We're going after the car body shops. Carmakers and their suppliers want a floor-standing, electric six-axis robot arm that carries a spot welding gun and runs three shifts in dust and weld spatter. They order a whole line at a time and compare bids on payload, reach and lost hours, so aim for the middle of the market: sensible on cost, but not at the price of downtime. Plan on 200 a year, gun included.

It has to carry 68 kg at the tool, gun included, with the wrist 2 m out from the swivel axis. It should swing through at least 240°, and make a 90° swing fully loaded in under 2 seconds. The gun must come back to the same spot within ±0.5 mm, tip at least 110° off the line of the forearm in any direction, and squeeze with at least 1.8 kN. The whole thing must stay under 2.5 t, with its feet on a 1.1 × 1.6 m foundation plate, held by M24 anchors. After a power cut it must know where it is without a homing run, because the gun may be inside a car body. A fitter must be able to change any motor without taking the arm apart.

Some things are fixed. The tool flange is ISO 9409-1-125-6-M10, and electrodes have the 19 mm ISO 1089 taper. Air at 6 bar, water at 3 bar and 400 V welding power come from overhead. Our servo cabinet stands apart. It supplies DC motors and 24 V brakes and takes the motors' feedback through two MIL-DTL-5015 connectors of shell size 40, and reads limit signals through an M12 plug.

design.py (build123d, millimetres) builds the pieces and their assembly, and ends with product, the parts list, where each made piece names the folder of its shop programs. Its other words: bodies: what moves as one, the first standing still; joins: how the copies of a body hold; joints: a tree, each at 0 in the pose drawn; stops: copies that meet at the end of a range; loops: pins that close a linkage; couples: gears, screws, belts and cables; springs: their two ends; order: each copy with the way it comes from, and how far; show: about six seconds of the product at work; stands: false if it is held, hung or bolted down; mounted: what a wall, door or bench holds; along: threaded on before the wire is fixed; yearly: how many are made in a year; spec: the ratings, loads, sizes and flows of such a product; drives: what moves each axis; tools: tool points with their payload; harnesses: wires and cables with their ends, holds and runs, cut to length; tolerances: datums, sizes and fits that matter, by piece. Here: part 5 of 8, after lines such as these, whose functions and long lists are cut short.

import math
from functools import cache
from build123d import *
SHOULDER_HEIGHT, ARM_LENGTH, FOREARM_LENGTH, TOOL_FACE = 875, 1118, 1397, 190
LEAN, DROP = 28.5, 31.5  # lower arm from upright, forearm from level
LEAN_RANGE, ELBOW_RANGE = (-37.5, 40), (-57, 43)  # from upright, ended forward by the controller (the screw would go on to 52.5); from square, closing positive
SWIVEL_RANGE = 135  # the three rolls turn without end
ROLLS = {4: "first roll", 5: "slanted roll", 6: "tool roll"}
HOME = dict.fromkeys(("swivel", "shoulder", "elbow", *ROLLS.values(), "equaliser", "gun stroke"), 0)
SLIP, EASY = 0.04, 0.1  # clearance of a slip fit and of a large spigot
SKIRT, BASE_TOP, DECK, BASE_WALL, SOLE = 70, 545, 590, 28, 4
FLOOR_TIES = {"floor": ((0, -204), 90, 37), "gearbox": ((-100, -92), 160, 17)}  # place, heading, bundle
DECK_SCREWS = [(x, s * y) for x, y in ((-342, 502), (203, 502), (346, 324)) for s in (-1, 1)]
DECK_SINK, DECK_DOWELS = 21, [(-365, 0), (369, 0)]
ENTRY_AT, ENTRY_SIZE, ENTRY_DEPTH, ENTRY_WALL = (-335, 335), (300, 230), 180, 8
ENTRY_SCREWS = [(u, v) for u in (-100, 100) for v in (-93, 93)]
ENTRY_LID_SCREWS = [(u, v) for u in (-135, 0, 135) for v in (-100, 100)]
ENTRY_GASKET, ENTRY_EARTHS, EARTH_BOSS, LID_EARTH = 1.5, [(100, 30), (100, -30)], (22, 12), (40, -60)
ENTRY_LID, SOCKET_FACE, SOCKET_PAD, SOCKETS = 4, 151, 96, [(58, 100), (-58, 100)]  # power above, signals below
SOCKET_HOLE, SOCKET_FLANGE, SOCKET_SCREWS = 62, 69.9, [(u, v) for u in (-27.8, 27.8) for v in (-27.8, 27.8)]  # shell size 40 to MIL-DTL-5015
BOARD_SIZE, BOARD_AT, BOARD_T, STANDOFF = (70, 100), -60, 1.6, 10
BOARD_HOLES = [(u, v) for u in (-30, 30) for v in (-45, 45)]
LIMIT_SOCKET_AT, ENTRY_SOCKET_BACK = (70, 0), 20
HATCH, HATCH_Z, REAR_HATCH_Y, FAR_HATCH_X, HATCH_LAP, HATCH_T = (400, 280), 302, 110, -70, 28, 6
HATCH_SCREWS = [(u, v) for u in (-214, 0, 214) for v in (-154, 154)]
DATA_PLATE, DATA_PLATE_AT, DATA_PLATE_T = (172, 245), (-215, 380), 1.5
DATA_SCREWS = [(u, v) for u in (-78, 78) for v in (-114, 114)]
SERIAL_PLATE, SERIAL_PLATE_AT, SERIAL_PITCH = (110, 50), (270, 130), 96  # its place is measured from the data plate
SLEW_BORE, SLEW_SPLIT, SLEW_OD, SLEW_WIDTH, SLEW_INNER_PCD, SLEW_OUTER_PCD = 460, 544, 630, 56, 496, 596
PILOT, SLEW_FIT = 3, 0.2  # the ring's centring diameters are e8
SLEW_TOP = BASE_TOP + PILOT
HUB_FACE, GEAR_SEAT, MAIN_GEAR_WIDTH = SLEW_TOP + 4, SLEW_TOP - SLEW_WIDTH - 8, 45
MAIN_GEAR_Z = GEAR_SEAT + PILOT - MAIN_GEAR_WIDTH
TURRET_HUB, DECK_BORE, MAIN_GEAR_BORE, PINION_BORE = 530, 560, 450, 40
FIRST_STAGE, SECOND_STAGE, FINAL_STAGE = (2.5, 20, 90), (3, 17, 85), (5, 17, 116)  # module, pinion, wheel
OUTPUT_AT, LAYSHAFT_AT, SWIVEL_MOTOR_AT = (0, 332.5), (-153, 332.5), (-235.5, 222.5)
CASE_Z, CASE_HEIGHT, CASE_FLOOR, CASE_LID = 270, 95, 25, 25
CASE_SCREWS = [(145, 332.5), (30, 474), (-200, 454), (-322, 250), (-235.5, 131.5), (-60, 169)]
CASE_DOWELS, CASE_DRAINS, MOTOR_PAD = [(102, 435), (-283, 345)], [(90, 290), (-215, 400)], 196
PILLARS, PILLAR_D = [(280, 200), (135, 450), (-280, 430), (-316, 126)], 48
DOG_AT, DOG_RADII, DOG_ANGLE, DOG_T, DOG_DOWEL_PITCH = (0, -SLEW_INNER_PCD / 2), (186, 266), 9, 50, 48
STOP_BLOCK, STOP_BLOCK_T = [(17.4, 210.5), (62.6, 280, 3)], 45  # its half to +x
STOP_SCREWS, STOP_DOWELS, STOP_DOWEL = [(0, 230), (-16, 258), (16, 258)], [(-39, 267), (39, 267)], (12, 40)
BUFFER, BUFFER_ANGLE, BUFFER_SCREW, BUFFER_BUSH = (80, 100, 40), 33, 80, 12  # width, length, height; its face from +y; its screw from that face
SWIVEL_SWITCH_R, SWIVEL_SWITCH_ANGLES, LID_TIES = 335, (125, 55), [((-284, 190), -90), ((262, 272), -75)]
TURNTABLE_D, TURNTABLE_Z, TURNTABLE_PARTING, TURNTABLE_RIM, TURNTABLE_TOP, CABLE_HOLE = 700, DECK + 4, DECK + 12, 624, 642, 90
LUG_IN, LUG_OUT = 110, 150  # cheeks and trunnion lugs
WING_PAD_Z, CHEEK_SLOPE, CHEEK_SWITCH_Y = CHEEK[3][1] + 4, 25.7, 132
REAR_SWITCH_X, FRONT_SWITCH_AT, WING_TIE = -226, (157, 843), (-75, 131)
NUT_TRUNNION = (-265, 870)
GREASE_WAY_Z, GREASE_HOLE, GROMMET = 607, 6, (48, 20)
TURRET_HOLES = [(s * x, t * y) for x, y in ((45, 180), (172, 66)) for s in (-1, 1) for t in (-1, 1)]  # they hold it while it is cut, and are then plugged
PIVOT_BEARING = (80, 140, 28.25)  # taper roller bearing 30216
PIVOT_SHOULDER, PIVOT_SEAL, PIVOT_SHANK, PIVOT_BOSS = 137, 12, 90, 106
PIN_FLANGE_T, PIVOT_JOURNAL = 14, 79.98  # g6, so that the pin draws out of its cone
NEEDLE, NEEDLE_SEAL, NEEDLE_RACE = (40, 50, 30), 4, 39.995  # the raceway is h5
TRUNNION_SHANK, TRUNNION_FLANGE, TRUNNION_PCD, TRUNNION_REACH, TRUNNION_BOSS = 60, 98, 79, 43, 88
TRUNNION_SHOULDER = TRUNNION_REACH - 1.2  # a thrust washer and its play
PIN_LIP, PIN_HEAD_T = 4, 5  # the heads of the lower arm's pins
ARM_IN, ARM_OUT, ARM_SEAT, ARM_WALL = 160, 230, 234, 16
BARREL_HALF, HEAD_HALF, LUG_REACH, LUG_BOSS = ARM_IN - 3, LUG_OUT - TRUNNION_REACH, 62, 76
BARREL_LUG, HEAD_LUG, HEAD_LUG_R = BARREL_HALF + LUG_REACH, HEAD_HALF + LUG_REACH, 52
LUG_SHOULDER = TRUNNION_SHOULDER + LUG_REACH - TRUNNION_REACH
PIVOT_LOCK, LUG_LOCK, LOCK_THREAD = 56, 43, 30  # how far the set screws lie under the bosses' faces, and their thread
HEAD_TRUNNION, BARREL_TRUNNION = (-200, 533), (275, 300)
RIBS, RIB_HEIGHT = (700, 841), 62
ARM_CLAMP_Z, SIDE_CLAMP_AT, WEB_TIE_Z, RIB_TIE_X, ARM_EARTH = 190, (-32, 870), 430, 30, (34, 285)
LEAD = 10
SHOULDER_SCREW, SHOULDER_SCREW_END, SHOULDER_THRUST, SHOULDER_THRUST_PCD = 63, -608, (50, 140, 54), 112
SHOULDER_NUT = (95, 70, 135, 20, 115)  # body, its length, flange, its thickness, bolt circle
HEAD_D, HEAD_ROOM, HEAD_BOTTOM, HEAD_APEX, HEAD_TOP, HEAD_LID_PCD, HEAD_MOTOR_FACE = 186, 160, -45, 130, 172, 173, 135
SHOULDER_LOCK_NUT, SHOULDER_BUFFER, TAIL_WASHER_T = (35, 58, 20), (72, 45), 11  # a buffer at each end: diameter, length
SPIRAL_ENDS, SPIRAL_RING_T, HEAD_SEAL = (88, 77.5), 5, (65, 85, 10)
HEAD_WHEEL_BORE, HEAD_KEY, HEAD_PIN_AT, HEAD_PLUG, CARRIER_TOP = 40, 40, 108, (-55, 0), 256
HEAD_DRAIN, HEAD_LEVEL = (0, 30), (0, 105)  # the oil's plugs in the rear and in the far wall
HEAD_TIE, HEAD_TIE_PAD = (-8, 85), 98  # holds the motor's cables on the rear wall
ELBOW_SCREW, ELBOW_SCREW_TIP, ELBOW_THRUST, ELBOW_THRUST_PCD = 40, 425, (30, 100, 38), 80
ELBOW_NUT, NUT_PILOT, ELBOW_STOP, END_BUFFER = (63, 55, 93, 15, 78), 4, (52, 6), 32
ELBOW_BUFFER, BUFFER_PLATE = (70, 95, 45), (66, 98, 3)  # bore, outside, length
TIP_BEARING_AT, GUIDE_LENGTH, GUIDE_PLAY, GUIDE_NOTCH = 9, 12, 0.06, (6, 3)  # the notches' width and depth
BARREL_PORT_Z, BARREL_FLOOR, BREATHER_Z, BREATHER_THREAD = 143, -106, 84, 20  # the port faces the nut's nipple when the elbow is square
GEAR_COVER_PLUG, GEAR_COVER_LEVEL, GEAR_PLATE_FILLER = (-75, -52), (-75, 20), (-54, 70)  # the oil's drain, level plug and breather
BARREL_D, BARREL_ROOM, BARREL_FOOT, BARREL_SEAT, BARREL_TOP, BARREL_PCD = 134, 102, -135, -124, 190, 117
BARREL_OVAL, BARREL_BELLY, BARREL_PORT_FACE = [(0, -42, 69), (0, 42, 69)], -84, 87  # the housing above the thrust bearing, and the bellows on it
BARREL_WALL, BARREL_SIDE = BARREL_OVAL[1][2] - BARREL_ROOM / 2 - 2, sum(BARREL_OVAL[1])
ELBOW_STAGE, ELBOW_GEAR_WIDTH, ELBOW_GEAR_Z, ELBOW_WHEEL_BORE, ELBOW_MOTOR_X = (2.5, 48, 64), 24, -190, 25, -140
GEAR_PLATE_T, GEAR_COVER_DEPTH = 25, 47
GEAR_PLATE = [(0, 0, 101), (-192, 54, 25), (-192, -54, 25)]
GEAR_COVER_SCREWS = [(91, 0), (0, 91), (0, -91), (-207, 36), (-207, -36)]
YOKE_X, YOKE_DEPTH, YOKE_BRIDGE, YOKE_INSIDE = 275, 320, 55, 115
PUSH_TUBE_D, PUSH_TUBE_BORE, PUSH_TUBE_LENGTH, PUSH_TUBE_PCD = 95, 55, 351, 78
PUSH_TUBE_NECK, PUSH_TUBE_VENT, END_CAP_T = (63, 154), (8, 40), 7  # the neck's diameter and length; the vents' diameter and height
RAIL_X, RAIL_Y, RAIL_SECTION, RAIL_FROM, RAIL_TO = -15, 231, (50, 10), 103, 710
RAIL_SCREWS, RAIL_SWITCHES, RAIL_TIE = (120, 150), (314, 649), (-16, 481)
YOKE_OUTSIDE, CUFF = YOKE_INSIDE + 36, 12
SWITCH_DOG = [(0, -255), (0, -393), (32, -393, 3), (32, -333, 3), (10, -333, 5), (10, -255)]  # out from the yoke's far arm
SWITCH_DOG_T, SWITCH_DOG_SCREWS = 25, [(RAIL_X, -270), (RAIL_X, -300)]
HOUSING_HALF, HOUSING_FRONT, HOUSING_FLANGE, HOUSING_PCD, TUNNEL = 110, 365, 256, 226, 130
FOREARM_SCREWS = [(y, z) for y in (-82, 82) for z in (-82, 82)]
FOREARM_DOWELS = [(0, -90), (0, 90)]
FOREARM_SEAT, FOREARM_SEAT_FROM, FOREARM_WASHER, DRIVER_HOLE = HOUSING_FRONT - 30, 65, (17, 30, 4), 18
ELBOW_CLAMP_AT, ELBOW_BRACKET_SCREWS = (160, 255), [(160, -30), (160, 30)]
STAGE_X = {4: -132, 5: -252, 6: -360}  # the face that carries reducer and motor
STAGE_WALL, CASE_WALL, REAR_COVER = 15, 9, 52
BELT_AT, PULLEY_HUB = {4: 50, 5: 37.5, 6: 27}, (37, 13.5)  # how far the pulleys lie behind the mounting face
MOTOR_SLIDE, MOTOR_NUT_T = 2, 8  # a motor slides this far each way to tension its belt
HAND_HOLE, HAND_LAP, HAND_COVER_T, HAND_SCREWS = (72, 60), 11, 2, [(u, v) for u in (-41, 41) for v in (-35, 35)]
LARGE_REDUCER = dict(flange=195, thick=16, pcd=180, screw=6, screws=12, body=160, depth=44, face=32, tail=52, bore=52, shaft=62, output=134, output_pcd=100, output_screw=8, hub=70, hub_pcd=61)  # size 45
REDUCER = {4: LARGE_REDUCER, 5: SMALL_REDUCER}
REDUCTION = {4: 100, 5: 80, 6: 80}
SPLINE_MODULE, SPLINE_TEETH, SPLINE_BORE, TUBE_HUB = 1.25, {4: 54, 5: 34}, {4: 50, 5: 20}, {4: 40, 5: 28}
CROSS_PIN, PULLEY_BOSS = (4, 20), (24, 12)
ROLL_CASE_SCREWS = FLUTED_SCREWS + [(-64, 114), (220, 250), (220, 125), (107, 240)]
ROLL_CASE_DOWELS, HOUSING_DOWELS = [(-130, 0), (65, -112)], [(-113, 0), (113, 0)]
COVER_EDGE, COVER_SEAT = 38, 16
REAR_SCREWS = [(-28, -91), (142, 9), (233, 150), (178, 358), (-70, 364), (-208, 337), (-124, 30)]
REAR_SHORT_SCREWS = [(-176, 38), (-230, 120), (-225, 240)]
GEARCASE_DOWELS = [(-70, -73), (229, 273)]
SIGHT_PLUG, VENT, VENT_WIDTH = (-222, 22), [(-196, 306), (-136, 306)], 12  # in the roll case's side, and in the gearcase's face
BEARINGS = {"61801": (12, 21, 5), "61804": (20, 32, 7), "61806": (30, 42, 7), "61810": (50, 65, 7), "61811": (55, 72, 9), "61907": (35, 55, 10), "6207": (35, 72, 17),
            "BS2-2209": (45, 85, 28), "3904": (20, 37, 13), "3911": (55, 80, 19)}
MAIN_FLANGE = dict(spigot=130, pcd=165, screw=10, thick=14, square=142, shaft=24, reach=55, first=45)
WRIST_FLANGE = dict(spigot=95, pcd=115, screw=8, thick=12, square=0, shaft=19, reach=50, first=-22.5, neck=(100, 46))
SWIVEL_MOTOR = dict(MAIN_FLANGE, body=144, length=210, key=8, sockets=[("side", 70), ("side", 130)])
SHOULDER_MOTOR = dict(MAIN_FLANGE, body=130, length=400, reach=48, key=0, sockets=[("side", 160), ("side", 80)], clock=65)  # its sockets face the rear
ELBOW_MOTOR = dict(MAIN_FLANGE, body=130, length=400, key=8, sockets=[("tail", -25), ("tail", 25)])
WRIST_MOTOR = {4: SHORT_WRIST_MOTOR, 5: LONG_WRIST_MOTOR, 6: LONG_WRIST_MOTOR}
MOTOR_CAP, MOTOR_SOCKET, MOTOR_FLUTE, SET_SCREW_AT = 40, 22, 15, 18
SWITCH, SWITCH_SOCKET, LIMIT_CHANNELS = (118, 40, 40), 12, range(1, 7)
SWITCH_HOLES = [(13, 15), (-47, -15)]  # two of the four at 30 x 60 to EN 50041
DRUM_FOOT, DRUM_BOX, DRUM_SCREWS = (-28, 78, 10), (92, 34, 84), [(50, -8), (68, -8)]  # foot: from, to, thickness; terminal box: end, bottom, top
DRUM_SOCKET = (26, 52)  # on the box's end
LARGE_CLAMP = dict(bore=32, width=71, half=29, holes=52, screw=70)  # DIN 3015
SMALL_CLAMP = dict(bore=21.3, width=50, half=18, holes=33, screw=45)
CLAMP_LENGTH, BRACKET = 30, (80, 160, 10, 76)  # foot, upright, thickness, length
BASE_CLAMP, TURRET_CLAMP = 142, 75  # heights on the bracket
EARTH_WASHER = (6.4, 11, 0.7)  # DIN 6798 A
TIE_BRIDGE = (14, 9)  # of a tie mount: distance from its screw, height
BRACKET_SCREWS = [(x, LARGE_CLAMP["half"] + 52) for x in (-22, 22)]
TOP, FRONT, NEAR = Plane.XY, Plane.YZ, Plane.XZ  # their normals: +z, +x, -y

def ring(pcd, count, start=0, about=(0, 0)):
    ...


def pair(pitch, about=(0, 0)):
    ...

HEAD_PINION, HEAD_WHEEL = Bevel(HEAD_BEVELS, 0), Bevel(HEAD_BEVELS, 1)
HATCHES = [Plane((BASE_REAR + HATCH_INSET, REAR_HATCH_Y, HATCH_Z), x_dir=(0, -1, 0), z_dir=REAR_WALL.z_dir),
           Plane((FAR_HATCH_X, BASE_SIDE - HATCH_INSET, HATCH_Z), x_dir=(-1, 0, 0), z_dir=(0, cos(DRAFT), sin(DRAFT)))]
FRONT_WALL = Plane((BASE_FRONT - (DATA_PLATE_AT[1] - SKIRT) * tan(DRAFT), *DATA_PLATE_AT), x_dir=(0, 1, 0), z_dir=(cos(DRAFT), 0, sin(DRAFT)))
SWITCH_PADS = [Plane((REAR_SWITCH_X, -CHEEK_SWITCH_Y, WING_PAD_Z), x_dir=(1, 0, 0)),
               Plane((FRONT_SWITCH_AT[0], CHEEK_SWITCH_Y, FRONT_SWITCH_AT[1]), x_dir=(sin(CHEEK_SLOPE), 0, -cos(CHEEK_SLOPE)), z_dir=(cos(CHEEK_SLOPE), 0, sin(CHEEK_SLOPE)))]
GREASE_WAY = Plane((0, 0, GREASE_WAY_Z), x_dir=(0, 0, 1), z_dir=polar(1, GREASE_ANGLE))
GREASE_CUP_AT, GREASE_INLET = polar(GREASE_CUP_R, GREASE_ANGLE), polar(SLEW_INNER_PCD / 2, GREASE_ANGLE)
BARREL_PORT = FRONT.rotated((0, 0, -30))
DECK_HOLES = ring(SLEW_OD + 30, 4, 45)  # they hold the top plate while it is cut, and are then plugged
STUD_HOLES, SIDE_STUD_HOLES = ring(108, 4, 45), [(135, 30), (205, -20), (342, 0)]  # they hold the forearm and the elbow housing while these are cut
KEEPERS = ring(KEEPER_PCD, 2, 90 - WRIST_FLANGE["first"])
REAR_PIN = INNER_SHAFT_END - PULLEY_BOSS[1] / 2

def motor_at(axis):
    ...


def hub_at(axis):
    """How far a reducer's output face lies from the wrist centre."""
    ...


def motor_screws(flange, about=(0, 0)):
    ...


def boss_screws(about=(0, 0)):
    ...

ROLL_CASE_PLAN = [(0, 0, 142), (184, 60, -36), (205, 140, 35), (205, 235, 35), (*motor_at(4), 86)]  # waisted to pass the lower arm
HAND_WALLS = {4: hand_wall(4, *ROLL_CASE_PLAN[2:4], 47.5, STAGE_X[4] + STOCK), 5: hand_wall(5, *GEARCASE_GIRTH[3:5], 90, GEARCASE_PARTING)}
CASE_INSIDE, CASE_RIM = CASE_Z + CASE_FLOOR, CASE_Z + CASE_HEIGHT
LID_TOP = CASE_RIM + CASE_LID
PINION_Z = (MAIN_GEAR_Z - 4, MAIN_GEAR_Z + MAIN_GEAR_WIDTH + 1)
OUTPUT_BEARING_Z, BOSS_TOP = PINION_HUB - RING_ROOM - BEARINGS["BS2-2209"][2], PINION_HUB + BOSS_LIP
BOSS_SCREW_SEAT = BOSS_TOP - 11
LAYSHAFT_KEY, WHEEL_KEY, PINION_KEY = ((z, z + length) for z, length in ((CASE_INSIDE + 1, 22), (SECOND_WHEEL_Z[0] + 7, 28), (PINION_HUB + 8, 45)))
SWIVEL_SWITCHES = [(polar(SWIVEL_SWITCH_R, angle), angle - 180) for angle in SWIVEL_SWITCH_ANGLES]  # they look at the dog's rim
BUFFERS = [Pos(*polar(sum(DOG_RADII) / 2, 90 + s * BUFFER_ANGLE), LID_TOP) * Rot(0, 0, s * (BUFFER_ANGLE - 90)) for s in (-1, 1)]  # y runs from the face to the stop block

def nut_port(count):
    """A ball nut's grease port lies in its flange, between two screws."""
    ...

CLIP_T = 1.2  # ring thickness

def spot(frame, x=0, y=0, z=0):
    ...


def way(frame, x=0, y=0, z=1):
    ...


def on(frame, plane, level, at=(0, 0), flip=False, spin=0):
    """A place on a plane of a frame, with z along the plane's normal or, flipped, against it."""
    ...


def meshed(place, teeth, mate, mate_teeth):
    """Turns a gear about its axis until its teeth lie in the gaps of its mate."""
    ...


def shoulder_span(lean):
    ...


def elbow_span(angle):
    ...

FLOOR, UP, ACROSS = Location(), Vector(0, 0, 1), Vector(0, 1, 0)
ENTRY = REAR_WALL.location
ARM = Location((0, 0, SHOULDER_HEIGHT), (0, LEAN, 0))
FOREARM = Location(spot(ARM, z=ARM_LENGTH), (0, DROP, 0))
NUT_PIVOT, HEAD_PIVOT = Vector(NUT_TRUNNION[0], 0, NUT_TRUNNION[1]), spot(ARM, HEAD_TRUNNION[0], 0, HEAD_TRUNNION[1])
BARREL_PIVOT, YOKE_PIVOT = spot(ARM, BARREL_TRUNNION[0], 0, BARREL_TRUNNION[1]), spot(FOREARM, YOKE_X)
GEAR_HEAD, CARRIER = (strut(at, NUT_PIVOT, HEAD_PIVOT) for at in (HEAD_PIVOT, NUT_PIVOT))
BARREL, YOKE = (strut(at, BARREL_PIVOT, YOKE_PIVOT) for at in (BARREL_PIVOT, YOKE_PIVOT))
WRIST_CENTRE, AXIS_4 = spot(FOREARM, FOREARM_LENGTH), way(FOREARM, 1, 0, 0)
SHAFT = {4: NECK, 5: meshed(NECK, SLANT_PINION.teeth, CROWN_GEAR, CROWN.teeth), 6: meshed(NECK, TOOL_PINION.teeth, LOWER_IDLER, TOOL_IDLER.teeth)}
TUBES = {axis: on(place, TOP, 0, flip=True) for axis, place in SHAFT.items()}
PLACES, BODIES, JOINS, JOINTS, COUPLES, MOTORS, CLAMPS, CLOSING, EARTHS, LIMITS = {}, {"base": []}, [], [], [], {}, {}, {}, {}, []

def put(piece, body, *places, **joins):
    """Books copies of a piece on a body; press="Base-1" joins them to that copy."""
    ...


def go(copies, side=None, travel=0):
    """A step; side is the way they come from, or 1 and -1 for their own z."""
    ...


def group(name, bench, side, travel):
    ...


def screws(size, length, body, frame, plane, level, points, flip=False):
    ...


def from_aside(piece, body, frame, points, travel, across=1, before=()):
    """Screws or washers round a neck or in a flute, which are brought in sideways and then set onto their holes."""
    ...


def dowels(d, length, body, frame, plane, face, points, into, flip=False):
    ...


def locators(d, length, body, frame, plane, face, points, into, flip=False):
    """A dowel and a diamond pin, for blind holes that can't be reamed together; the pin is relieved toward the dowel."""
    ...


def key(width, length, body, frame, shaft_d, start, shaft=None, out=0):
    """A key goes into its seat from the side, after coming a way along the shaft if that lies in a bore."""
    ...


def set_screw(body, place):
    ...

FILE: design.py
def ball_bearing(size, place, outer_body, inner_body, housing=None, shaft=None, glued=None):
    return put(f"Bearing {size} outer ring", outer_body, place, press=housing, glue=glued) + put(f"Bearing {size} inner ring", inner_body, place, press=shaft)


def joint(name, carrier, moves, at, axis, span=None, kind="hinge", **more):
    JOINTS.append({"name": name, "type": kind, "on": carrier, "moves": moves, "at": at, "axis": axis, **({"range": sorted(span)} if span else {}), **more})


def others_held(axis):
    """The rolls are geared to each other, so the controller holds every other axis while one of them runs."""
    return {name: at for name, at in HOME.items() if name != axis}


def couple(follows, drive, ratio, follower, driver, **more):
    COUPLES.append({"follows": follows, "drive": drive, "ratio": ratio, "between": [follower, driver], **more})


def motor(kind, sizes, axis, carrier, place, rotor_place):
    """The three parts of a servo unit, with the rotor on its hinge."""
    rotor = f"motor {axis}"
    copies = put(f"{kind} frame", carrier, place) + put(f"{kind} rotor", rotor, rotor_place) + put(f"{kind} cap", carrier, place)
    joint(rotor, carrier, rotor, place.position, way(place))
    MOTORS[axis] = {"copies": copies, "sizes": sizes, "place": place}
    return copies


def clamp(name, sizes, body, place, screw=None, beyond=()):
    """Two halves round a bundle that runs along the place's y; the upper one waits in CLOSING until the bundle is laid, and comes by the way beyond."""
    piece = "Large clamp half" if sizes is LARGE_CLAMP else "Small clamp half"
    lower, upper = put(piece, body, place * Rot(180, 0, 0), place)
    CLAMPS[name] = {"by": lower, "at": place.position, "along": way(place, 0, 1, 0)}
    bolts = screws(6, screw or sizes["screw"], body, place, TOP, sizes["half"], pair(sizes["holes"]))
    CLOSING[name] = [{"put": parts, "path": [way(place) * bolts["travel"], *beyond]} for parts in ([upper], bolts["put"])]
    return [go([lower], -1, 30)]


def close_clamps():
    return [step for name in list(CLOSING) for step in CLOSING.pop(name)]


def tie_mount(name, body, place, bundle, **more):
    mount = put("Tie mount", body, place)
    CLAMPS[name] = {"tie": mount[0], "at": spot(place, TIE_BRIDGE[0], 0, TIE_BRIDGE[1] + bundle / 2), "along": way(place, 1, 0, 0), **more}
    return [go(mount, 1, 15), screws(4, 10, body, place, TOP, 3, [(0, 0)])]


def limit_switch(body, place):
    switch = put("Limit switch", body, place)
    LIMITS.append({"on": switch[0], "at": spot(place, -SWITCH[0] / 2 - SWITCH_SOCKET, 0, SWITCH[2] / 2), "out": way(place, -1, 0, 0)})
    return [go(switch, 1, 45), screws(5, 20, body, place, TOP, 10, SWITCH_HOLES) | {"travel": 55}]


def wing_sensor(place):
    """It is set to switch when the side of the lower arm covers its whole face."""
    sensor = put("Wing sensor", "turret", place) + put("Wing sensor cap", "turret", place)
    LIMITS.append({"on": sensor[0], "at": spot(place, DRUM_BOX[0] + SWITCH_SOCKET, *DRUM_SOCKET), "out": way(place, 1, 0, 0)})
    return [go(sensor, 1, 45), screws(5, 20, "turret", place, TOP, DRUM_FOOT[2], DRUM_SCREWS) | {"travel": 100}]


def earth_screw(body, place, name=None, length=10):
    """Its lug lies on a serrated washer that bites through the paint, and the wire leaves along the place's x."""
    washer = go(put("Earth lock washer", body, place), 1, 40)
    screw = screws(6, length, body, place, TOP, EARTH_WASHER[2], [(0, 0)]) | {"travel": 40}
    EARTHS[f"{name or body} earth"] = {"on": screw["put"][0], "by": "ring M6", "at": spot(place, z=EARTH_WASHER[2]), "out": way(place, 1, 0, 0), "row": way(place)}
    return [washer, screw]


def pivot_bearings(frame, at, housing, body):
    """The shims are picked with the pins dry; then each pin goes into its cone with a removable retaining compound."""
    order = []
    for s in (-1, 1):
        back = on(frame, NEAR, s * (PIVOT_SHOULDER - PIVOT_BEARING[2]), at, s < 0)
        cup = put("Pivot bearing cup", body, back, press=housing)
        order += [go(cup + put("Pivot bearing cone", "lower arm", back, glue=cup[0].replace("bearing cup", "pin")), 1, 50),
                  go(put("Pivot seal", body, on(frame, NEAR, s * (LUG_OUT - PIVOT_SEAL), at, s < 0), press=housing), 1, 20)]
    return order


def dog_screw(pin, shank, depth):
    return go(put("Dog screw M16x30", "lower arm", on(pin, FRONT, (shank - SLIP) / 2, (0, -depth))), 1, shank)


def pivot_pins(at):
    order = []
    for s in (-1, 1):
        face = on(ARM, NEAR, s * ARM_SEAT, at, s < 0)
        order += [go(put("Pivot shim", "lower arm", on(ARM, NEAR, s * PIVOT_SHOULDER, at, s < 0)), 1, 105), go(put("Pivot pin", "lower arm", face), 1, 135),
                  *(dog_screw(face * Rot(0, 0, spin), PIVOT_SHANK, PIVOT_LOCK) for spin in (0, 180))]
    return order


def needles(frame, at, half, housing, body):
    return [go(put(piece, body, on(frame, NEAR, s * (half - depth), at, s < 0), press=housing), 1, 40)
            for s in (-1, 1) for piece, depth in (("Needle bearing", NEEDLE_SEAL + NEEDLE[2]), ("Needle seal", NEEDLE_SEAL))]


def trunnion_pins(frame, at, outside, body):
    order = []
    for s in (-1, 1):
        face = on(frame, NEAR, s * outside, at, s < 0)
        order += [go(put("Trunnion washer", body, face * Pos(0, 0, -TRUNNION_SHOULDER - 1)), 1, 55), go(put("Trunnion pin", body, face), 1, 85),
                  screws(8, 20, body, face, TOP, 6, ring(TRUNNION_PCD, 4, 45)) | {"travel": 32}, go(put("Grease nipple", body, face * Pos(0, 0, PIN_FLANGE_T)), 1, 10)]
    return order


def lug_pins(at, outside):
    order = []
    for s in (-1, 1):
        face = on(ARM, NEAR, s * outside, at, s < 0, 180 * (at[0] < 0))
        order += [go(put("Trunnion washer", "lower arm", face * Pos(0, 0, -LUG_SHOULDER - 1)), 1, 80), go(put("Lug pin", "lower arm", face), 1, 110),
                  dog_screw(face, TRUNNION_SHANK, LUG_LOCK), go(put("Grease nipple", "lower arm", face * Pos(0, 0, PIN_HEAD_T)), 1, 10)]
    return order


def build_base():
    main_gear = Pos(0, 0, MAIN_GEAR_Z)
    output = meshed(Pos(*OUTPUT_AT), FINAL_STAGE[1], main_gear, FINAL_STAGE[2])
    layshaft = meshed(Pos(*LAYSHAFT_AT), SECOND_STAGE[1], output, SECOND_STAGE[2])
    drive = Pos(*SWIVEL_MOTOR_AT, CASE_Z) * Rot(0, 0, -90)
    rotor = meshed(drive, FIRST_STAGE[1], layshaft, FIRST_STAGE[2])
    low = CASE_INSIDE - BEARINGS["6207"][2]
    joint("swivel", "base", "turret", (0, 0, SLEW_TOP - SLEW_WIDTH / 2), UP, (-SWIVEL_RANGE, SWIVEL_RANGE))
    joint("output shaft", "base", "output shaft", (*OUTPUT_AT, CASE_RIM), UP)
    joint("layshaft", "base", "layshaft", (*LAYSHAFT_AT, CASE_RIM), UP)
    couple("output shaft", "swivel", -FINAL_STAGE[2] / FINAL_STAGE[1], "Swivel pinion-1", "Main gear-1")
    couple("layshaft", "output shaft", -SECOND_STAGE[2] / SECOND_STAGE[1], "Layshaft-1", "Second wheel-1")
    couple("motor 1", "layshaft", -FIRST_STAGE[2] / FIRST_STAGE[1], "First pinion-1", "First wheel-1")
    gearbox = [
        go(put("Swivel case", "base", FLOOR)),
        go(put("Grease plug", "base", *(on(FLOOR, TOP, CASE_Z, at, True) for at in CASE_DRAINS)), 1, 15),
        *group("layshaft", [
            go(put("Layshaft", "layshaft", layshaft)),
            key(8, 22, "layshaft", layshaft, BEARINGS["6207"][0], LAYSHAFT_KEY[0], "Layshaft-1"),
            go(put("First wheel", "layshaft", layshaft, press="Layshaft-1"), -1, 50),
            go(ball_bearing("6207", Pos(*LAYSHAFT_AT, low), "base", "layshaft", shaft="Layshaft-1", glued="Swivel case-1"), -1, 25)], UP, 100),
        *group("output shaft", [
            go(put("Output shaft", "output shaft", output)),
            key(12, 28, "output shaft", output, BEARINGS["BS2-2209"][0], WHEEL_KEY[0], "Output shaft-1"),
            go(put("Second wheel", "output shaft", output, press="Output shaft-1"), 1, 160),
            go(ball_bearing("6207", Pos(*OUTPUT_AT, low), "base", "output shaft", shaft="Output shaft-1", glued="Swivel case-1"), -1, 25),
            go(put("Output spacer", "output shaft", output), 1, 125),
            go(ball_bearing("BS2-2209", Pos(*OUTPUT_AT, OUTPUT_BEARING_Z), "base", "output shaft", shaft="Output shaft-1", glued="Bearing boss-1"), 1, 90)], UP, 100),
        go(ball_bearing("6207", Pos(*LAYSHAFT_AT, CASE_RIM), "base", "layshaft", shaft="Layshaft-1", glued="Swivel lid-1"), 1, 25),
        dowels(8, 24, "base", FLOOR, TOP, CASE_RIM, CASE_DOWELS, "Swivel case-1"),
        go(put("Swivel lid", "base", FLOOR), 1, 125),
        screws(10, 35, "base", FLOOR, TOP, LID_TOP - 10, CASE_SCREWS) | {"travel": 50},
        go(put("Bearing boss", "base", Pos(*OUTPUT_AT)), 1, 110),  # on liquid gasket; it slides over the bearing on retaining compound
        screws(10, 45, "base", FLOOR, TOP, BOSS_SCREW_SEAT, boss_screws(OUTPUT_AT)) | {"travel": 60},
        dowels(*STOP_DOWEL, "base", FLOOR, TOP, LID_TOP + 1, STOP_DOWELS, "Swivel lid-1"),
        go(put("Stop block", "base", Pos(0, 0, LID_TOP)), 1, 30),
        screws(16, 50, "base", FLOOR, TOP, LID_TOP + STOP_BLOCK_T - 18, STOP_SCREWS) | {"travel": 70},
        key(12, 45, "output shaft", output, PINION_BORE, PINION_KEY[0], "Output shaft-1"),
        go(put("Swivel pinion", "output shaft", output, press="Output shaft-1"), 1, 90),  # warmed, so that no force goes through the bearings
        go(put("Pinion washer", "output shaft", Pos(*OUTPUT_AT, PINION_Z[1] - 6)), 1, 10),
        screws(12, 25, "output shaft", FLOOR, TOP, PINION_Z[1] - 2, [OUTPUT_AT]),
        *group("swivel motor", [
            go(motor("Swivel motor", SWIVEL_MOTOR, 1, "base", drive, rotor)),
            go(put("First pinion", "motor 1", rotor), 1, 55),
            set_screw("motor 1", on(rotor, NEAR, MAIN_FLANGE["shaft"] / 2, (0, SET_SCREW_AT)))], -UP, 65),
        screws(10, 30, "base", drive, TOP, -MAIN_FLANGE["thick"], motor_screws(MAIN_FLANGE), True),
        go(put("Buffer", "base", *BUFFERS), 1, 50),
        *(screws(10, 30, "base", place, TOP, BUFFER_BUSH, [(0, BUFFER_SCREW)]) | {"travel": 60} for place in BUFFERS),
        *(step for at, spin in SWIVEL_SWITCHES for step in limit_switch("base", on(FLOOR, TOP, LID_TOP, at, spin=spin))),
        *(step for k, (at, spin) in enumerate(LID_TIES) for step in tie_mount(f"lid {k + 1}", "base", on(FLOOR, TOP, LID_TOP, at, spin=spin), 4.5, after="@swivel gearbox"))]
    deck = [
        go(put("Top plate", "base", FLOOR)),
        go(put("Slewing ring outer", "base", FLOOR) + put("Slewing ring inner", "turret", FLOOR), -1, 30),
        screws(16, 60, "base", FLOOR, TOP, SLEW_TOP - SLEW_WIDTH + 17, ring(SLEW_OUTER_PCD, 16), True) | {"travel": 80},
        go(put("Main gear", "turret", main_gear), -1, 20),
        screws(16, 50, "turret", main_gear, TOP, 17, ring(SLEW_INNER_PCD, 12, -90)[1:], True) | {"travel": 70},
        dowels(*STOP_DOWEL, "turret", main_gear, TOP, 0, pair(DOG_DOWEL_PITCH, DOG_AT), "Main gear-1", True),
        go(put("Swivel dog", "turret", main_gear), -1, 30),
        screws(16, 100, "turret", main_gear, TOP, 19 - DOG_T, [DOG_AT], True) | {"travel": 120},
        *group("swivel gearbox", gearbox, -UP, 70),
        *(go(put("Pillar", "base", Pos(*at, LID_TOP)), Vector(*at).normalized(), 90) for at in PILLARS),
        screws(20, 210, "base", FLOOR, TOP, CASE_RIM, PILLARS, True)]  # the gearbox is slid on these screws to set the backlash
    lid = ENTRY * Pos(0, 0, ENTRY_DEPTH + ENTRY_GASKET)
    board = on(lid, TOP, -STANDOFF, (BOARD_AT, 0), True)
    bracket = on(FLOOR, TOP, SOLE + BASE_WALL, spin=-90)  # its clamp faces the rear hatch
    return [
        go(put("Base", "base", FLOOR)),
        go(put("Cable bracket", "base", bracket), 1, 540),
        screws(8, 25, "base", bracket, TOP, BRACKET[2], BRACKET_SCREWS),
        *earth_screw("base", on(bracket, NEAR, -LARGE_CLAMP["half"], (LARGE_CLAMP["holes"] / 2, TURRET_CLAMP), spin=-90)),
        *clamp("base", LARGE_CLAMP, "base", on(bracket, NEAR, 0, (0, BASE_CLAMP)), beyond=[UP * 50, Vector(-450, 0, 0)]),
        *(step for name, (at, spin, bundle) in FLOOR_TIES.items() for step in tie_mount(name, "base", on(FLOOR, TOP, SOLE + BASE_WALL, at, spin=spin), bundle)),
        dowels(10, 40, "base", FLOOR, TOP, BASE_TOP, DECK_DOWELS, "Base-1"),
        *group("deck", deck, UP, 540),
        screws(20, 60, "base", FLOOR, TOP, DECK - DECK_SINK, DECK_SCREWS) | {"travel": 85},
        go(put("Turret seal", "base", Pos(0, 0, DECK - 19), press="Top plate-1"), 1, 25),
        go(put("Blanking plug", "base", *(Pos(*at, DECK - 12) for at in DECK_HOLES), press="Top plate-1"), 1, 15),
        go(put("Data plate", "base", FRONT_WALL.location), 1, 10),
        go(put("Serial plate", "base", on(FLOOR, FRONT_WALL, 0, SERIAL_PLATE_AT)), 1, 10),
        screws(4, 10, "base", FLOOR, FRONT_WALL, DATA_PLATE_T, DATA_SCREWS + pair(SERIAL_PITCH, SERIAL_PLATE_AT)),
        go(put("Entry box", "base", ENTRY), 1, 20),
        screws(8, 25, "base", ENTRY, TOP, ENTRY_WALL, ENTRY_SCREWS),
        *(step for name, at in zip(("box", "strap"), ENTRY_EARTHS) for step in earth_screw("base", on(ENTRY, TOP, EARTH_BOSS[1], at, spin=math.copysign(120, at[1])), name)),
        go(put("Power socket", "base", on(ENTRY, FRONT, SOCKET_FACE, SOCKETS[0])) + put("Signal socket", "base", on(ENTRY, FRONT, SOCKET_FACE, SOCKETS[1])), 1, 25),
        screws(4, 12, "base", ENTRY, FRONT, SOCKET_FACE + 4, [(y + u, z + v) for y, z in SOCKETS for u, v in SOCKET_SCREWS])
    ], [go(put("Entry gasket", "base", ENTRY * Pos(0, 0, ENTRY_DEPTH)), 1, 10)] + group("entry lid", [
        go(put("Entry lid", "base", lid)),
        *earth_screw("base", on(lid, TOP, 0, LID_EARTH, True), "lid", 16),
        go(put("Earth nut", "base", on(lid, TOP, ENTRY_LID, LID_EARTH)), 1, 15),
        go(put("Limit socket", "base", on(lid, TOP, ENTRY_LID, LIMIT_SOCKET_AT)), 1, 15),
        go(put("Socket nut", "base", on(lid, TOP, 0, LIMIT_SOCKET_AT, True)), 1, 10),
        go(put("Standoff", "base", *(on(board, TOP, -STANDOFF, at) for at in BOARD_HOLES)), 1, 10),
        go(put("Limit board", "base", board), 1, 10),
        screws(3, 6, "base", board, TOP, BOARD_T, BOARD_HOLES)], way(ENTRY), 50) + [
        screws(5, 16, "base", lid, TOP, ENTRY_LID, ENTRY_LID_SCREWS),
        *(step for wall in HATCHES for step in (go(put("Hatch cover", "base", wall.location), 1, 20), screws(8, 20, "base", FLOOR, wall, HATCH_T, HATCH_SCREWS)))]


def build_turret_and_arm():
    bracket = on(FLOOR, TOP, TURNTABLE_TOP)
    joint("shoulder", "turret", "lower arm", ARM.position, ACROSS, [lean - LEAN for lean in LEAN_RANGE])
    return [
        go(put("Turret", "turret", FLOOR), 1, 60),
        screws(16, 100, "turret", FLOOR, TOP, HUB_FACE + 58, ring(SLEW_INNER_PCD, 12, 15)) | {"travel": 130},
        go(put("Grease cup", "turret", Pos(*GREASE_CUP_AT, TURNTABLE_RIM + 12)), 1, 20),
        go(put("Grease plug", "turret", on(FLOOR, GREASE_WAY, TURNTABLE_D / 2 - 1)), 1, 15),
        go(put("Blanking plug", "turret", *(Pos(*at, TURNTABLE_RIM - 2) for at in TURRET_HOLES), press="Turret-1"), 1, 20),
        go(put("Cable grommet", "turret", Pos(0, 0, TURNTABLE_TOP - 10 - GROMMET[1]), press="Turret-1"), 1, 35),
        go(put("Cable bracket", "turret", bracket), way(bracket, 1, 0, 0), 280),
        screws(8, 25, "turret", bracket, TOP, BRACKET[2], BRACKET_SCREWS),
        *clamp("turret", LARGE_CLAMP, "turret", on(bracket, NEAR, 0, (0, TURRET_CLAMP))),
        *earth_screw("turret", on(bracket, NEAR, -LARGE_CLAMP["half"], (LARGE_CLAMP["holes"] / 2, BASE_CLAMP), spin=-90)),
        *wing_sensor(SWITCH_PADS[0].location), *limit_switch("turret", SWITCH_PADS[1].location),
        *tie_mount("wing", "turret", on(FLOOR, TOP, WING_PAD_Z, WING_TIE, spin=180), 4.5),
        *pivot_bearings(FLOOR, (0, SHOULDER_HEIGHT), "Turret-1", "turret"),
        *group("lower arm", [
            go(put("Lower arm", "lower arm", ARM)),
            *earth_screw("lower arm", on(ARM, FRONT, 0, ARM_EARTH, True, 90)),
            *tie_mount("web", "lower arm", on(ARM, FRONT, 0, (0, WEB_TIE_Z), True, -90), 28),
            *tie_mount("rib", "lower arm", on(ARM, TOP, RIBS[1] - 9, (RIB_TIE_X, 0), True), 17.5),
            *clamp("arm", LARGE_CLAMP, "lower arm", on(ARM, FRONT, -LARGE_CLAMP["half"], (0, ARM_CLAMP_Z), True, 180), beyond=[ACROSS * -100, way(ARM, -1, 0, 0) * 400]),
            *clamp("side", SMALL_CLAMP, "lower arm", on(ARM, NEAR, -ARM_OUT - SMALL_CLAMP["half"], SIDE_CLAMP_AT, True, 180))], way(ARM), 320),
        *pivot_pins((0, 0))]

def build_shoulder_drive():
    half, thrust = LUG_OUT - TRUNNION_REACH, on(GEAR_HEAD, TOP, 0, flip=True)
    wheel, nut = GEAR_HEAD * Pos(0, 0, HEAD_APEX), CARRIER * Pos(0, 0, CARRIER_TOP)
    tail, tail_end = on(GEAR_HEAD, TOP, SHOULDER_SCREW_END, flip=True), TAIL_WASHER_T + BEARINGS["61810"][2]
    drive = on(GEAR_HEAD, NEAR, HEAD_MOTOR_FACE, (0, HEAD_APEX), True, 90)
    pinion = meshed(drive * Pos(0, 0, HEAD_MOTOR_FACE), HEAD_PINION.teeth, wheel, HEAD_WHEEL.teeth)
    joint("shoulder head", "lower arm", "shoulder head", HEAD_PIVOT, ACROSS)
    joint("shoulder nut", "shoulder head", "nut carrier", nut.position, -way(nut), [shoulder_span(lean) - shoulder_span(LEAN) for lean in LEAN_RANGE], "slide")
    joint("shoulder screw", "shoulder head", "shoulder screw", HEAD_PIVOT, way(GEAR_HEAD))
    joint("tail cap", "shoulder screw", "tail cap", spot(tail, z=TAIL_WASHER_T), way(GEAR_HEAD))
    couple("shoulder screw", "shoulder nut", 360 / LEAD, "Shoulder ball screw-1", "Shoulder ball nut-1", unit=True)
    couple("motor 2", "shoulder screw", -HEAD_WHEEL.teeth / HEAD_PINION.teeth, "Head pinion-1", "Head wheel-1")
    bench = [
        go(put("Nut carrier", "nut carrier", CARRIER)),
        *needles(CARRIER, (0, 0), half, "Nut carrier-1", "nut carrier"),
        go(put("Shoulder ball nut", "nut carrier", nut) + put("Shoulder ball screw", "shoulder screw", GEAR_HEAD), 1, 230),
        go(put("Lower spiral ring", "nut carrier", nut * Pos(0, 0, SHOULDER_NUT[3])), 1, 520),
        screws(10, 45, "nut carrier", nut, TOP, SHOULDER_NUT[3] + SPIRAL_RING_T, ring(SHOULDER_NUT[4], 8)),
        go(put("Grease nipple", "nut carrier", on(nut, nut_port(8), SHOULDER_NUT[2] / 2, (0, SHOULDER_NUT[3] / 2))), 1, 10),
        go(put("Tail cover", "nut carrier", on(nut, TOP, -SHOULDER_NUT[1], flip=True)), 1, 250),
        go(put("Shoulder buffer", "shoulder screw", tail * Pos(0, 0, -SHOULDER_BUFFER[1]), press="Shoulder ball screw-1"), 1, 180),
        *group("tail cap", [
            go(put("Tail cap", "tail cap", tail)),
            go(ball_bearing("61810", tail * Pos(0, 0, TAIL_WASHER_T), "tail cap", "shoulder screw", "Tail cap-1", "Tail washer-1"), 1, 10),
            go(put("Tail washer", "shoulder screw", tail), -1, 25), go(put("Tail end washer", "shoulder screw", tail * Pos(0, 0, tail_end)), 1, 10)], way(tail), 150),
        screws(16, 50, "shoulder screw", tail, TOP, tail_end + 4, [(0, 0)]) | {"travel": 180},
        go(put("Shoulder buffer", "shoulder screw", thrust * Pos(0, 0, SHOULDER_THRUST[2]), press="Shoulder ball screw-1"), -1, 230),
        go(put("Spiral cover", "nut carrier", nut * Pos(0, 0, SHOULDER_NUT[3])), 1, 520),
        *group("shoulder head", [
            go(put("Shoulder head", "shoulder head", GEAR_HEAD)),
            *needles(GEAR_HEAD, (0, 0), half, "Shoulder head-1", "shoulder head"),
            go(put("Head seal", "shoulder head", thrust * Pos(0, 0, -HEAD_SEAL[2] - 3), press="Shoulder head-1"), 1, 65),
            go(put("Shoulder thrust bearing outer", "shoulder head", thrust) + put("Shoulder thrust bearing inner", "shoulder screw", thrust), 1, 55),
            go(put("Upper spiral ring", "shoulder head", thrust * Pos(0, 0, SHOULDER_THRUST[2])), 1, 10),
            screws(10, 80, "shoulder head", thrust, TOP, SHOULDER_THRUST[2] + SPIRAL_RING_T, ring(SHOULDER_THRUST_PCD, 8))], way(GEAR_HEAD), 200),
        go(put("Wheel shim", "shoulder screw", GEAR_HEAD), 1, 180),
        key(12, 28, "shoulder screw", GEAR_HEAD, HEAD_WHEEL_BORE, HEAD_KEY, out=140),
        go(put("Head wheel", "shoulder screw", wheel), 1, 180),  # bore and keyway are sealed with retaining compound
        go(put("Lock nut M35", "shoulder screw", wheel * Pos(0, 0, HEAD_WHEEL.front)), 1, 75)]
    return [
        *group("shoulder drive", bench, way(GEAR_HEAD, -1, 0, 0), 220),
        *lug_pins(HEAD_TRUNNION, HEAD_LUG), *trunnion_pins(FLOOR, NUT_TRUNNION, LUG_OUT, "turret"),
        go(put("Motor shim", "shoulder head", drive), -1, 10),
        *group("shoulder motor", [
            go(motor("Shoulder motor", SHOULDER_MOTOR, 2, "shoulder head", drive, pinion * Pos(0, 0, -HEAD_MOTOR_FACE))),
            go(put("Head pinion", "motor 2", pinion), 1, 50),
            go(put("Dowel 6x36", "motor 2", on(pinion, FRONT, -18, (0, -HEAD_PIN_AT)), press="Head pinion-1"), 1, 40)], -way(drive), 80),
        screws(10, 30, "shoulder head", drive, TOP, -MAIN_FLANGE["thick"], motor_screws(MAIN_FLANGE), True),
        go(put("Head lid", "shoulder head", GEAR_HEAD * Pos(0, 0, HEAD_TOP)), 1, 35),
        screws(6, 16, "shoulder head", GEAR_HEAD, TOP, HEAD_TOP + 6, ring(HEAD_LID_PCD, 6)),
        go(put("Oil plug", "shoulder head", on(GEAR_HEAD, FRONT, -HEAD_ROOM / 2 - 3, HEAD_DRAIN, True)), 1, 15),
        go(put("Oil plug", "shoulder head", on(GEAR_HEAD, NEAR, -HEAD_D / 2, HEAD_LEVEL, True)), 1, 15),
        *tie_mount("head", "shoulder head", on(GEAR_HEAD, FRONT, -HEAD_TIE_PAD, HEAD_TIE, True), 20),
        go(put("Oil breather", "shoulder head", on(GEAR_HEAD, TOP, HEAD_TOP + 6, HEAD_PLUG)), 1, 15)]


def build_elbow():
    thrust, plate = on(BARREL, TOP, BARREL_SEAT, flip=True), BARREL * Pos(0, 0, BARREL_FOOT)
    tube = YOKE * Pos(0, 0, PILOT - YOKE_DEPTH - PUSH_TUBE_LENGTH)
    nut, cover, tip = on(tube, TOP, -ELBOW_NUT[3], spin=120), on(plate, TOP, -GEAR_PLATE_T, flip=True), BARREL * Pos(0, 0, ELBOW_SCREW_TIP)
    floor, guide = BARREL * Pos(0, 0, BARREL_FLOOR), tip * Pos(0, 0, TIP_BEARING_AT)
    drive = on(plate, TOP, 0, (ELBOW_MOTOR_X, 0), True)
    rotor = meshed(drive, ELBOW_STAGE[1], thrust, ELBOW_STAGE[2])
    joint("elbow", "lower arm", "forearm", FOREARM.position, ACROSS, [angle - DROP + LEAN for angle in ELBOW_RANGE])
    joint("elbow barrel", "lower arm", "elbow barrel", BARREL_PIVOT, ACROSS)
    joint("elbow nut", "elbow barrel", "yoke", nut.position, way(BARREL), [elbow_span(angle) - elbow_span(DROP - LEAN) for angle in ELBOW_RANGE], "slide")
    joint("elbow screw", "elbow barrel", "elbow screw", thrust.position, way(thrust))
    joint("guide ring", "elbow screw", "guide ring", guide.position, way(guide))
    couple("elbow screw", "elbow nut", 360 / LEAD, "Elbow ball screw-1", "Elbow ball nut-1", unit=True)
    couple("motor 3", "elbow screw", -ELBOW_STAGE[2] / ELBOW_STAGE[1], "Elbow pinion-1", "Elbow wheel-1")
    bench = [
        go(put("Elbow barrel", "elbow barrel", BARREL)),
        *needles(BARREL, (0, 0), BARREL_HALF, "Elbow barrel-1", "elbow barrel"),
        go(put("Elbow thrust bearing outer", "elbow barrel", thrust) + put("Elbow thrust bearing inner", "elbow screw", thrust), 1, 20),
        screws(8, 45, "elbow barrel", thrust, TOP, ELBOW_THRUST[2] - 9, ring(ELBOW_THRUST_PCD, 6)) | {"travel": 58},
        go(put("Elbow buffer", "elbow barrel", floor, press="Elbow barrel-1") + put("Buffer plate", "elbow barrel", floor * Pos(0, 0, ELBOW_BUFFER[2])), 1, 310),
        *group("push tube", [
            go(put("Elbow ball nut", "yoke", nut) + put("Elbow ball screw", "elbow screw", BARREL)),
            go(put("Flush nipple", "yoke", on(nut, nut_port(6), ELBOW_NUT[2] / 2, (0, ELBOW_NUT[3] / 2)), press="Elbow ball nut-1"), 1, 10),
            go(put("Elbow end buffer", "elbow screw", tip * Pos(0, 0, -END_BUFFER), press="Elbow ball screw-1"), 1, 35),
            *group("screw guide", [
                go(put("Guide ring", "guide ring", guide)),
                go(ball_bearing("61806", guide, "guide ring", "elbow screw", "Guide ring-1", "Tip journal-1"), -1, 15),
                go(put("Tip journal", "elbow screw", tip), -1, 15)], way(tip), 10),
            screws(16, 35, "elbow screw", tip, TOP, ELBOW_STOP[1], [(0, 0)]) | {"travel": 55},
            go(put("Push tube", "yoke", tube), 1, 330),
            screws(8, 30, "yoke", nut, TOP, 0, ring(ELBOW_NUT[4], 6), True),
            go(put("End cap", "yoke", tube * Pos(0, 0, PUSH_TUBE_LENGTH + PUSH_TUBE_NECK[1]), press="Push tube-1"), 1, 10)], way(BARREL), 400),
        key(8, 22, "elbow screw", BARREL, ELBOW_WHEEL_BORE, ELBOW_GEAR_Z + 3),
        go(put("Gear plate", "elbow barrel", plate), -1, 70),
        screws(8, 30, "elbow barrel", plate, TOP, -16, ring(BARREL_PCD, 4, 45), True) | {"travel": 42},
        go(put("Elbow wheel", "elbow screw", BARREL), -1, 40),
        go(put("Lock nut M20", "elbow screw", on(BARREL, TOP, ELBOW_GEAR_Z, flip=True)), 1, 12),
        *group("elbow motor", [
            go(motor("Elbow motor", ELBOW_MOTOR, 3, "elbow barrel", drive, rotor)),
            go(put("Elbow pinion", "motor 3", rotor), 1, 55),
            set_screw("motor 3", on(rotor, NEAR, MAIN_FLANGE["shaft"] / 2, (0, SET_SCREW_AT)))], way(BARREL), 400),
        screws(10, 30, "elbow barrel", drive, TOP, -MAIN_FLANGE["thick"], motor_screws(MAIN_FLANGE), True),
        go(put("Gear cover", "elbow barrel", cover), 1, 45),
        screws(6, 45, "elbow barrel", cover, TOP, 28, GEAR_COVER_SCREWS) | {"travel": 65},
        go(put("Oil plug", "elbow barrel", on(cover, TOP, GEAR_COVER_DEPTH + 1, GEAR_COVER_PLUG)), 1, 15),
        go(put("Oil plug", "elbow barrel", on(cover, NEAR, GEAR_PLATE[0][2] - 8, GEAR_COVER_LEVEL)), 1, 15),
        go(put("Oil breather", "elbow barrel", plate * Pos(*GEAR_PLATE_FILLER)), 1, 15),
        go(put("Air breather", "elbow barrel", on(BARREL, NEAR, -BARREL_SIDE, (0, BREATHER_Z), True)), 1, 15),
        go(put("Grease plug", "elbow barrel", on(BARREL, BARREL_PORT, BARREL_PORT_FACE, (0, BARREL_PORT_Z))), 1, 15),
        go(put("Bellows", "yoke", BARREL * Pos(0, 0, BARREL_TOP), press="Push tube-1"), 1, 470),
        go(put("Yoke", "yoke", YOKE), 1, 170),
        screws(8, 70, "yoke", YOKE, TOP, YOKE_BRIDGE - YOKE_DEPTH, ring(PUSH_TUBE_PCD, 6, 30)),
        go(put("Switch dog", "yoke", YOKE * Pos(0, YOKE_OUTSIDE, 0)), ACROSS, 20),
        screws(6, 20, "yoke", YOKE, NEAR, -YOKE_OUTSIDE - SWITCH_DOG[-1][0], SWITCH_DOG_SCREWS, True),
        *group("switch rail", [
            go(put("Switch rail", "elbow barrel", BARREL * Pos(RAIL_X, RAIL_Y + RAIL_SECTION[1] / 2, 0))),
            *(step for z, spin in zip(RAIL_SWITCHES, (-90, 90)) for step in limit_switch("elbow barrel", on(BARREL, NEAR, -RAIL_Y, (RAIL_X, z), spin=spin))),
            *tie_mount("rail", "elbow barrel", on(BARREL, NEAR, -RAIL_Y, (RAIL_X + RAIL_TIE[0], RAIL_TIE[1]), spin=180), 9)], ACROSS, 50),
        screws(8, 25, "elbow barrel", BARREL, NEAR, -RAIL_Y - RAIL_SECTION[1], [(RAIL_X, z) for z in RAIL_SCREWS], True)]
    return [
        *group("elbow housing", [
            go(put("Elbow housing", "forearm", FOREARM)),
            *(go(put("Blanking plug", "forearm", *(on(FOREARM, NEAR, s * (HOUSING_HALF - 14), at, s < 0) for at in SIDE_STUD_HOLES), press="Elbow housing-1"), 1, 15) for s in (-1, 1)),
            *pivot_bearings(FOREARM, (0, 0), "Elbow housing-1", "forearm"),
            *needles(FOREARM, (YOKE_X, 0), HOUSING_HALF, "Elbow housing-1", "forearm")], way(ARM), 260),
        *pivot_pins((0, ARM_LENGTH)),
        *group("elbow drive", bench, way(BARREL, 1, 0, 0), 300),
        *lug_pins(BARREL_TRUNNION, BARREL_LUG), *trunnion_pins(YOKE, (0, 0), HOUSING_HALF + TRUNNION_REACH, "yoke")]


def wrist_motor(axis, kind, pulley):
    """A motor with its pulley, and the belt to the pulley on the forearm's axis; the motor is slid outward before its screws are tightened."""
    face, rotating = STAGE_X[axis], f"motor {axis}"
    drive = on(FOREARM, FRONT, face, motor_at(axis), True, -90)
    place = drive * Pos(0, 0, BELT_AT[axis])
    driver, belt = put("Motor pulley", rotating, place), put(f"{ROLLS[axis].capitalize()} belt", "forearm", FOREARM * Pos(face - BELT_AT[axis], 0, 0))
    COUPLES.append({"follows": rotating, "drive": f"input {axis}", "between": driver + pulley, "belt": belt[0]})
    wall = drive * Pos(0, 0, STAGE_WALL)
    keepers = (("Keeper washer", MOTOR_NUT_T), ("Keeper screw", 0)) if axis in HAND_WALLS else ()  # the last plate lies open under the rear cover
    return [
        go(put("Motor nut plate", "forearm", wall), 1, 110),
        *(go(put(piece, "forearm", *(wall * Pos(*at, level) for at in KEEPERS)), 1, 25) for piece, level in keepers),
        *group(rotating, [
            go(motor(kind, WRIST_MOTOR[axis], axis, "forearm", drive, drive)), go(driver, 1, 50),
            set_screw(rotating, on(place, NEAR, WRIST_FLANGE["shaft"] / 2, (0, -PULLEY_HUB[1] / 2)))], AXIS_4, 75),
        screws(8, 35, "forearm", drive, TOP, -WRIST_FLANGE["thick"], motor_screws(WRIST_FLANGE), True),
        {"put": belt, "in_place": "wound"}]


def build_wrist_stage(axis, case, hub, turned_by, motor_kind, pins, fixing):
    """A wall with its reducer and hub goes on from behind, over a spline that is in view; then its pulley, motor and belt."""
    r, face, turning = REDUCER[axis], STAGE_X[axis], f"input {axis}"
    size = "Large" if r is LARGE_REDUCER else "Small"
    mount, output, wheel = on(FOREARM, FRONT, face), SHAFT[axis] * Pos(0, 0, face - FOREARM_LENGTH), on(FOREARM, FRONT, face - BELT_AT[axis], flip=True)
    reducer = put(f"{size} reducer housing", "forearm", mount) + put(f"{size} reducer output", turned_by, output) + put(f"{size} reducer input", turning, mount)
    pulley = put(f"{size} input pulley", turning, wheel)
    joint(turning, "forearm", turning, mount.position, -AXIS_4)
    couple(turning, ROLLS[4] if axis == 4 else turned_by, REDUCTION[axis], reducer[2], reducer[1], unit=True)
    return [
        pins,
        *group(f"stage {axis}", [
            go(put(case, "forearm", FOREARM)), go(reducer, 1, 60),
            screws(r["screw"], r["thick"] + 14, "forearm", mount, TOP, r["thick"], ring(r["pcd"], r["screws"])),
            go(put(hub, turned_by, output * Pos(0, 0, r["face"])), 1, 10),
            screws(r["output_screw"], 45 if axis == 4 else 25, turned_by, output, TOP, r["face"] + TUBE_HUB[axis] - 10, ring(r["output_pcd"], 8)) | {"travel": 60}], -AXIS_4, 380),
        fixing,
        go(pulley, 1, 250), screws(4, 12, turning, wheel, TOP, 9, ring(r["hub_pcd"], 6)) | {"travel": 20},
        *wrist_motor(axis, motor_kind, pulley),
        go(put("Hand cover", "forearm", on(FOREARM, HAND_WALLS[axis], 0)), 1, 10),
        screws(4, 10, "forearm", FOREARM, HAND_WALLS[axis], HAND_COVER_T, HAND_SCREWS)]


def build_wrist_drive():
    """All three drives stand on the forearm. The middle hub turns by the first roll plus 33/16 of the slanted roll,
    and the inner shaft by the first roll, less 3/2 of the slanted roll, less 80 times the tool roll."""
    def pins(axis, points, into, kind=dowels):
        return kind(8, 24, "forearm", FOREARM, FRONT, STAGE_X[axis], points, into, True)

    def fixing(axis, size, length, points):
        return screws(size, length, "forearm", FOREARM, FRONT, STAGE_X[axis] - STAGE_WALL, points, True)

    cover, wheel = FOREARM * Pos(STAGE_X[6] - STAGE_WALL, 0, 0), TUBES[6] * Pos(0, 0, FOREARM_LENGTH - STAGE_X[6])
    pulley = put("Shaft pulley", "input 6", wheel)
    joint("middle hub", "forearm", "middle hub", spot(TUBES[5], z=hub_at(5)), AXIS_4)
    joint("input 6", "forearm", "input 6", wheel.position, AXIS_4)
    return [
        *build_wrist_stage(4, "Roll case", "Outer hub", "rear shell", "Short wrist motor", pins(4, HOUSING_DOWELS, "Elbow housing-1"), fixing(4, 10, 35, ring(HOUSING_PCD, 8, 25))),
        *build_wrist_stage(5, "Wrist gearcase", "Middle hub", "middle hub", "Long wrist motor", pins(5, ROLL_CASE_DOWELS, "Roll case-1", locators), fixing(5, 8, 30, ROLL_CASE_SCREWS)),
        pins(6, GEARCASE_DOWELS, "Wrist gearcase-1"),
        *group("stage 6", [
            go(put("Rear plate", "forearm", FOREARM)),
            go(ball_bearing("3904", wheel, "forearm", "input 6", "Rear plate-1", *pulley), -1, 20), go(pulley, 1, 25),
            go(put("Circlip", "input 6", wheel * Pos(0, 0, -CLIP_T), snap=pulley[0]), -1, 10)], -AXIS_4, 90),
        go(put("Dowel 4x20", "inner shaft", on(TUBES[6], FRONT, -CROSS_PIN[1] / 2, (0, REAR_PIN)), press="Inner shaft-1"), 1, 25),
        *wrist_motor(6, "Long wrist motor", pulley),
        go(put("Rear cover", "forearm", cover), -AXIS_4, 50),
        screws(8, 45, "forearm", cover, FRONT, -COVER_SEAT, REAR_SCREWS, True) | {"travel": 85},
        screws(8, 30, "forearm", cover, FRONT, -COVER_SEAT, REAR_SHORT_SCREWS, True) | {"travel": 70},
        go(put("Grease plug", "forearm", on(FOREARM, NEAR, ROLL_CASE_PLAN[0][2] - 3, SIGHT_PLUG)), 1, 15),
        go(put("Vent filter", "forearm", on(FOREARM, FRONT, STAGE_X[5] - 2, ((VENT[0][0] + VENT[1][0]) / 2, VENT[0][1])), press="Wrist gearcase-1"), 1, 15),
        go(put("Elbow bracket", "forearm", FOREARM * Pos(0, 0, HOUSING_HALF)), 1, 20),
        screws(8, 25, "forearm", FOREARM, TOP, HOUSING_HALF + BRACKET[2], ELBOW_BRACKET_SCREWS),
        *clamp("elbow", SMALL_CLAMP, "forearm", on(FOREARM, TOP, HOUSING_HALF + BRACKET[2] + SMALL_CLAMP["half"], ELBOW_CLAMP_AT, spin=-90))]


def build_forearm():
    """Washers and screws are laid in through the flutes, and driven through the holes from the housing's rear face."""
    seats = on(FOREARM, FRONT, FOREARM_SEAT, flip=True)
    return [
        locators(8, 24, "forearm", FOREARM, FRONT, HOUSING_FRONT, FOREARM_DOWELS, "Elbow housing-1"),
        go(put("Forearm", "forearm", FOREARM), AXIS_4, 30),
        *from_aside("Forearm washer", "forearm", seats, FOREARM_SCREWS, 10, across=0, before=[AXIS_4 * 350]),
        *from_aside("Screw M16x65", "forearm", seats * Pos(0, 0, FOREARM_WASHER[2]), FOREARM_SCREWS, 66, across=0, before=[AXIS_4 * 350])]
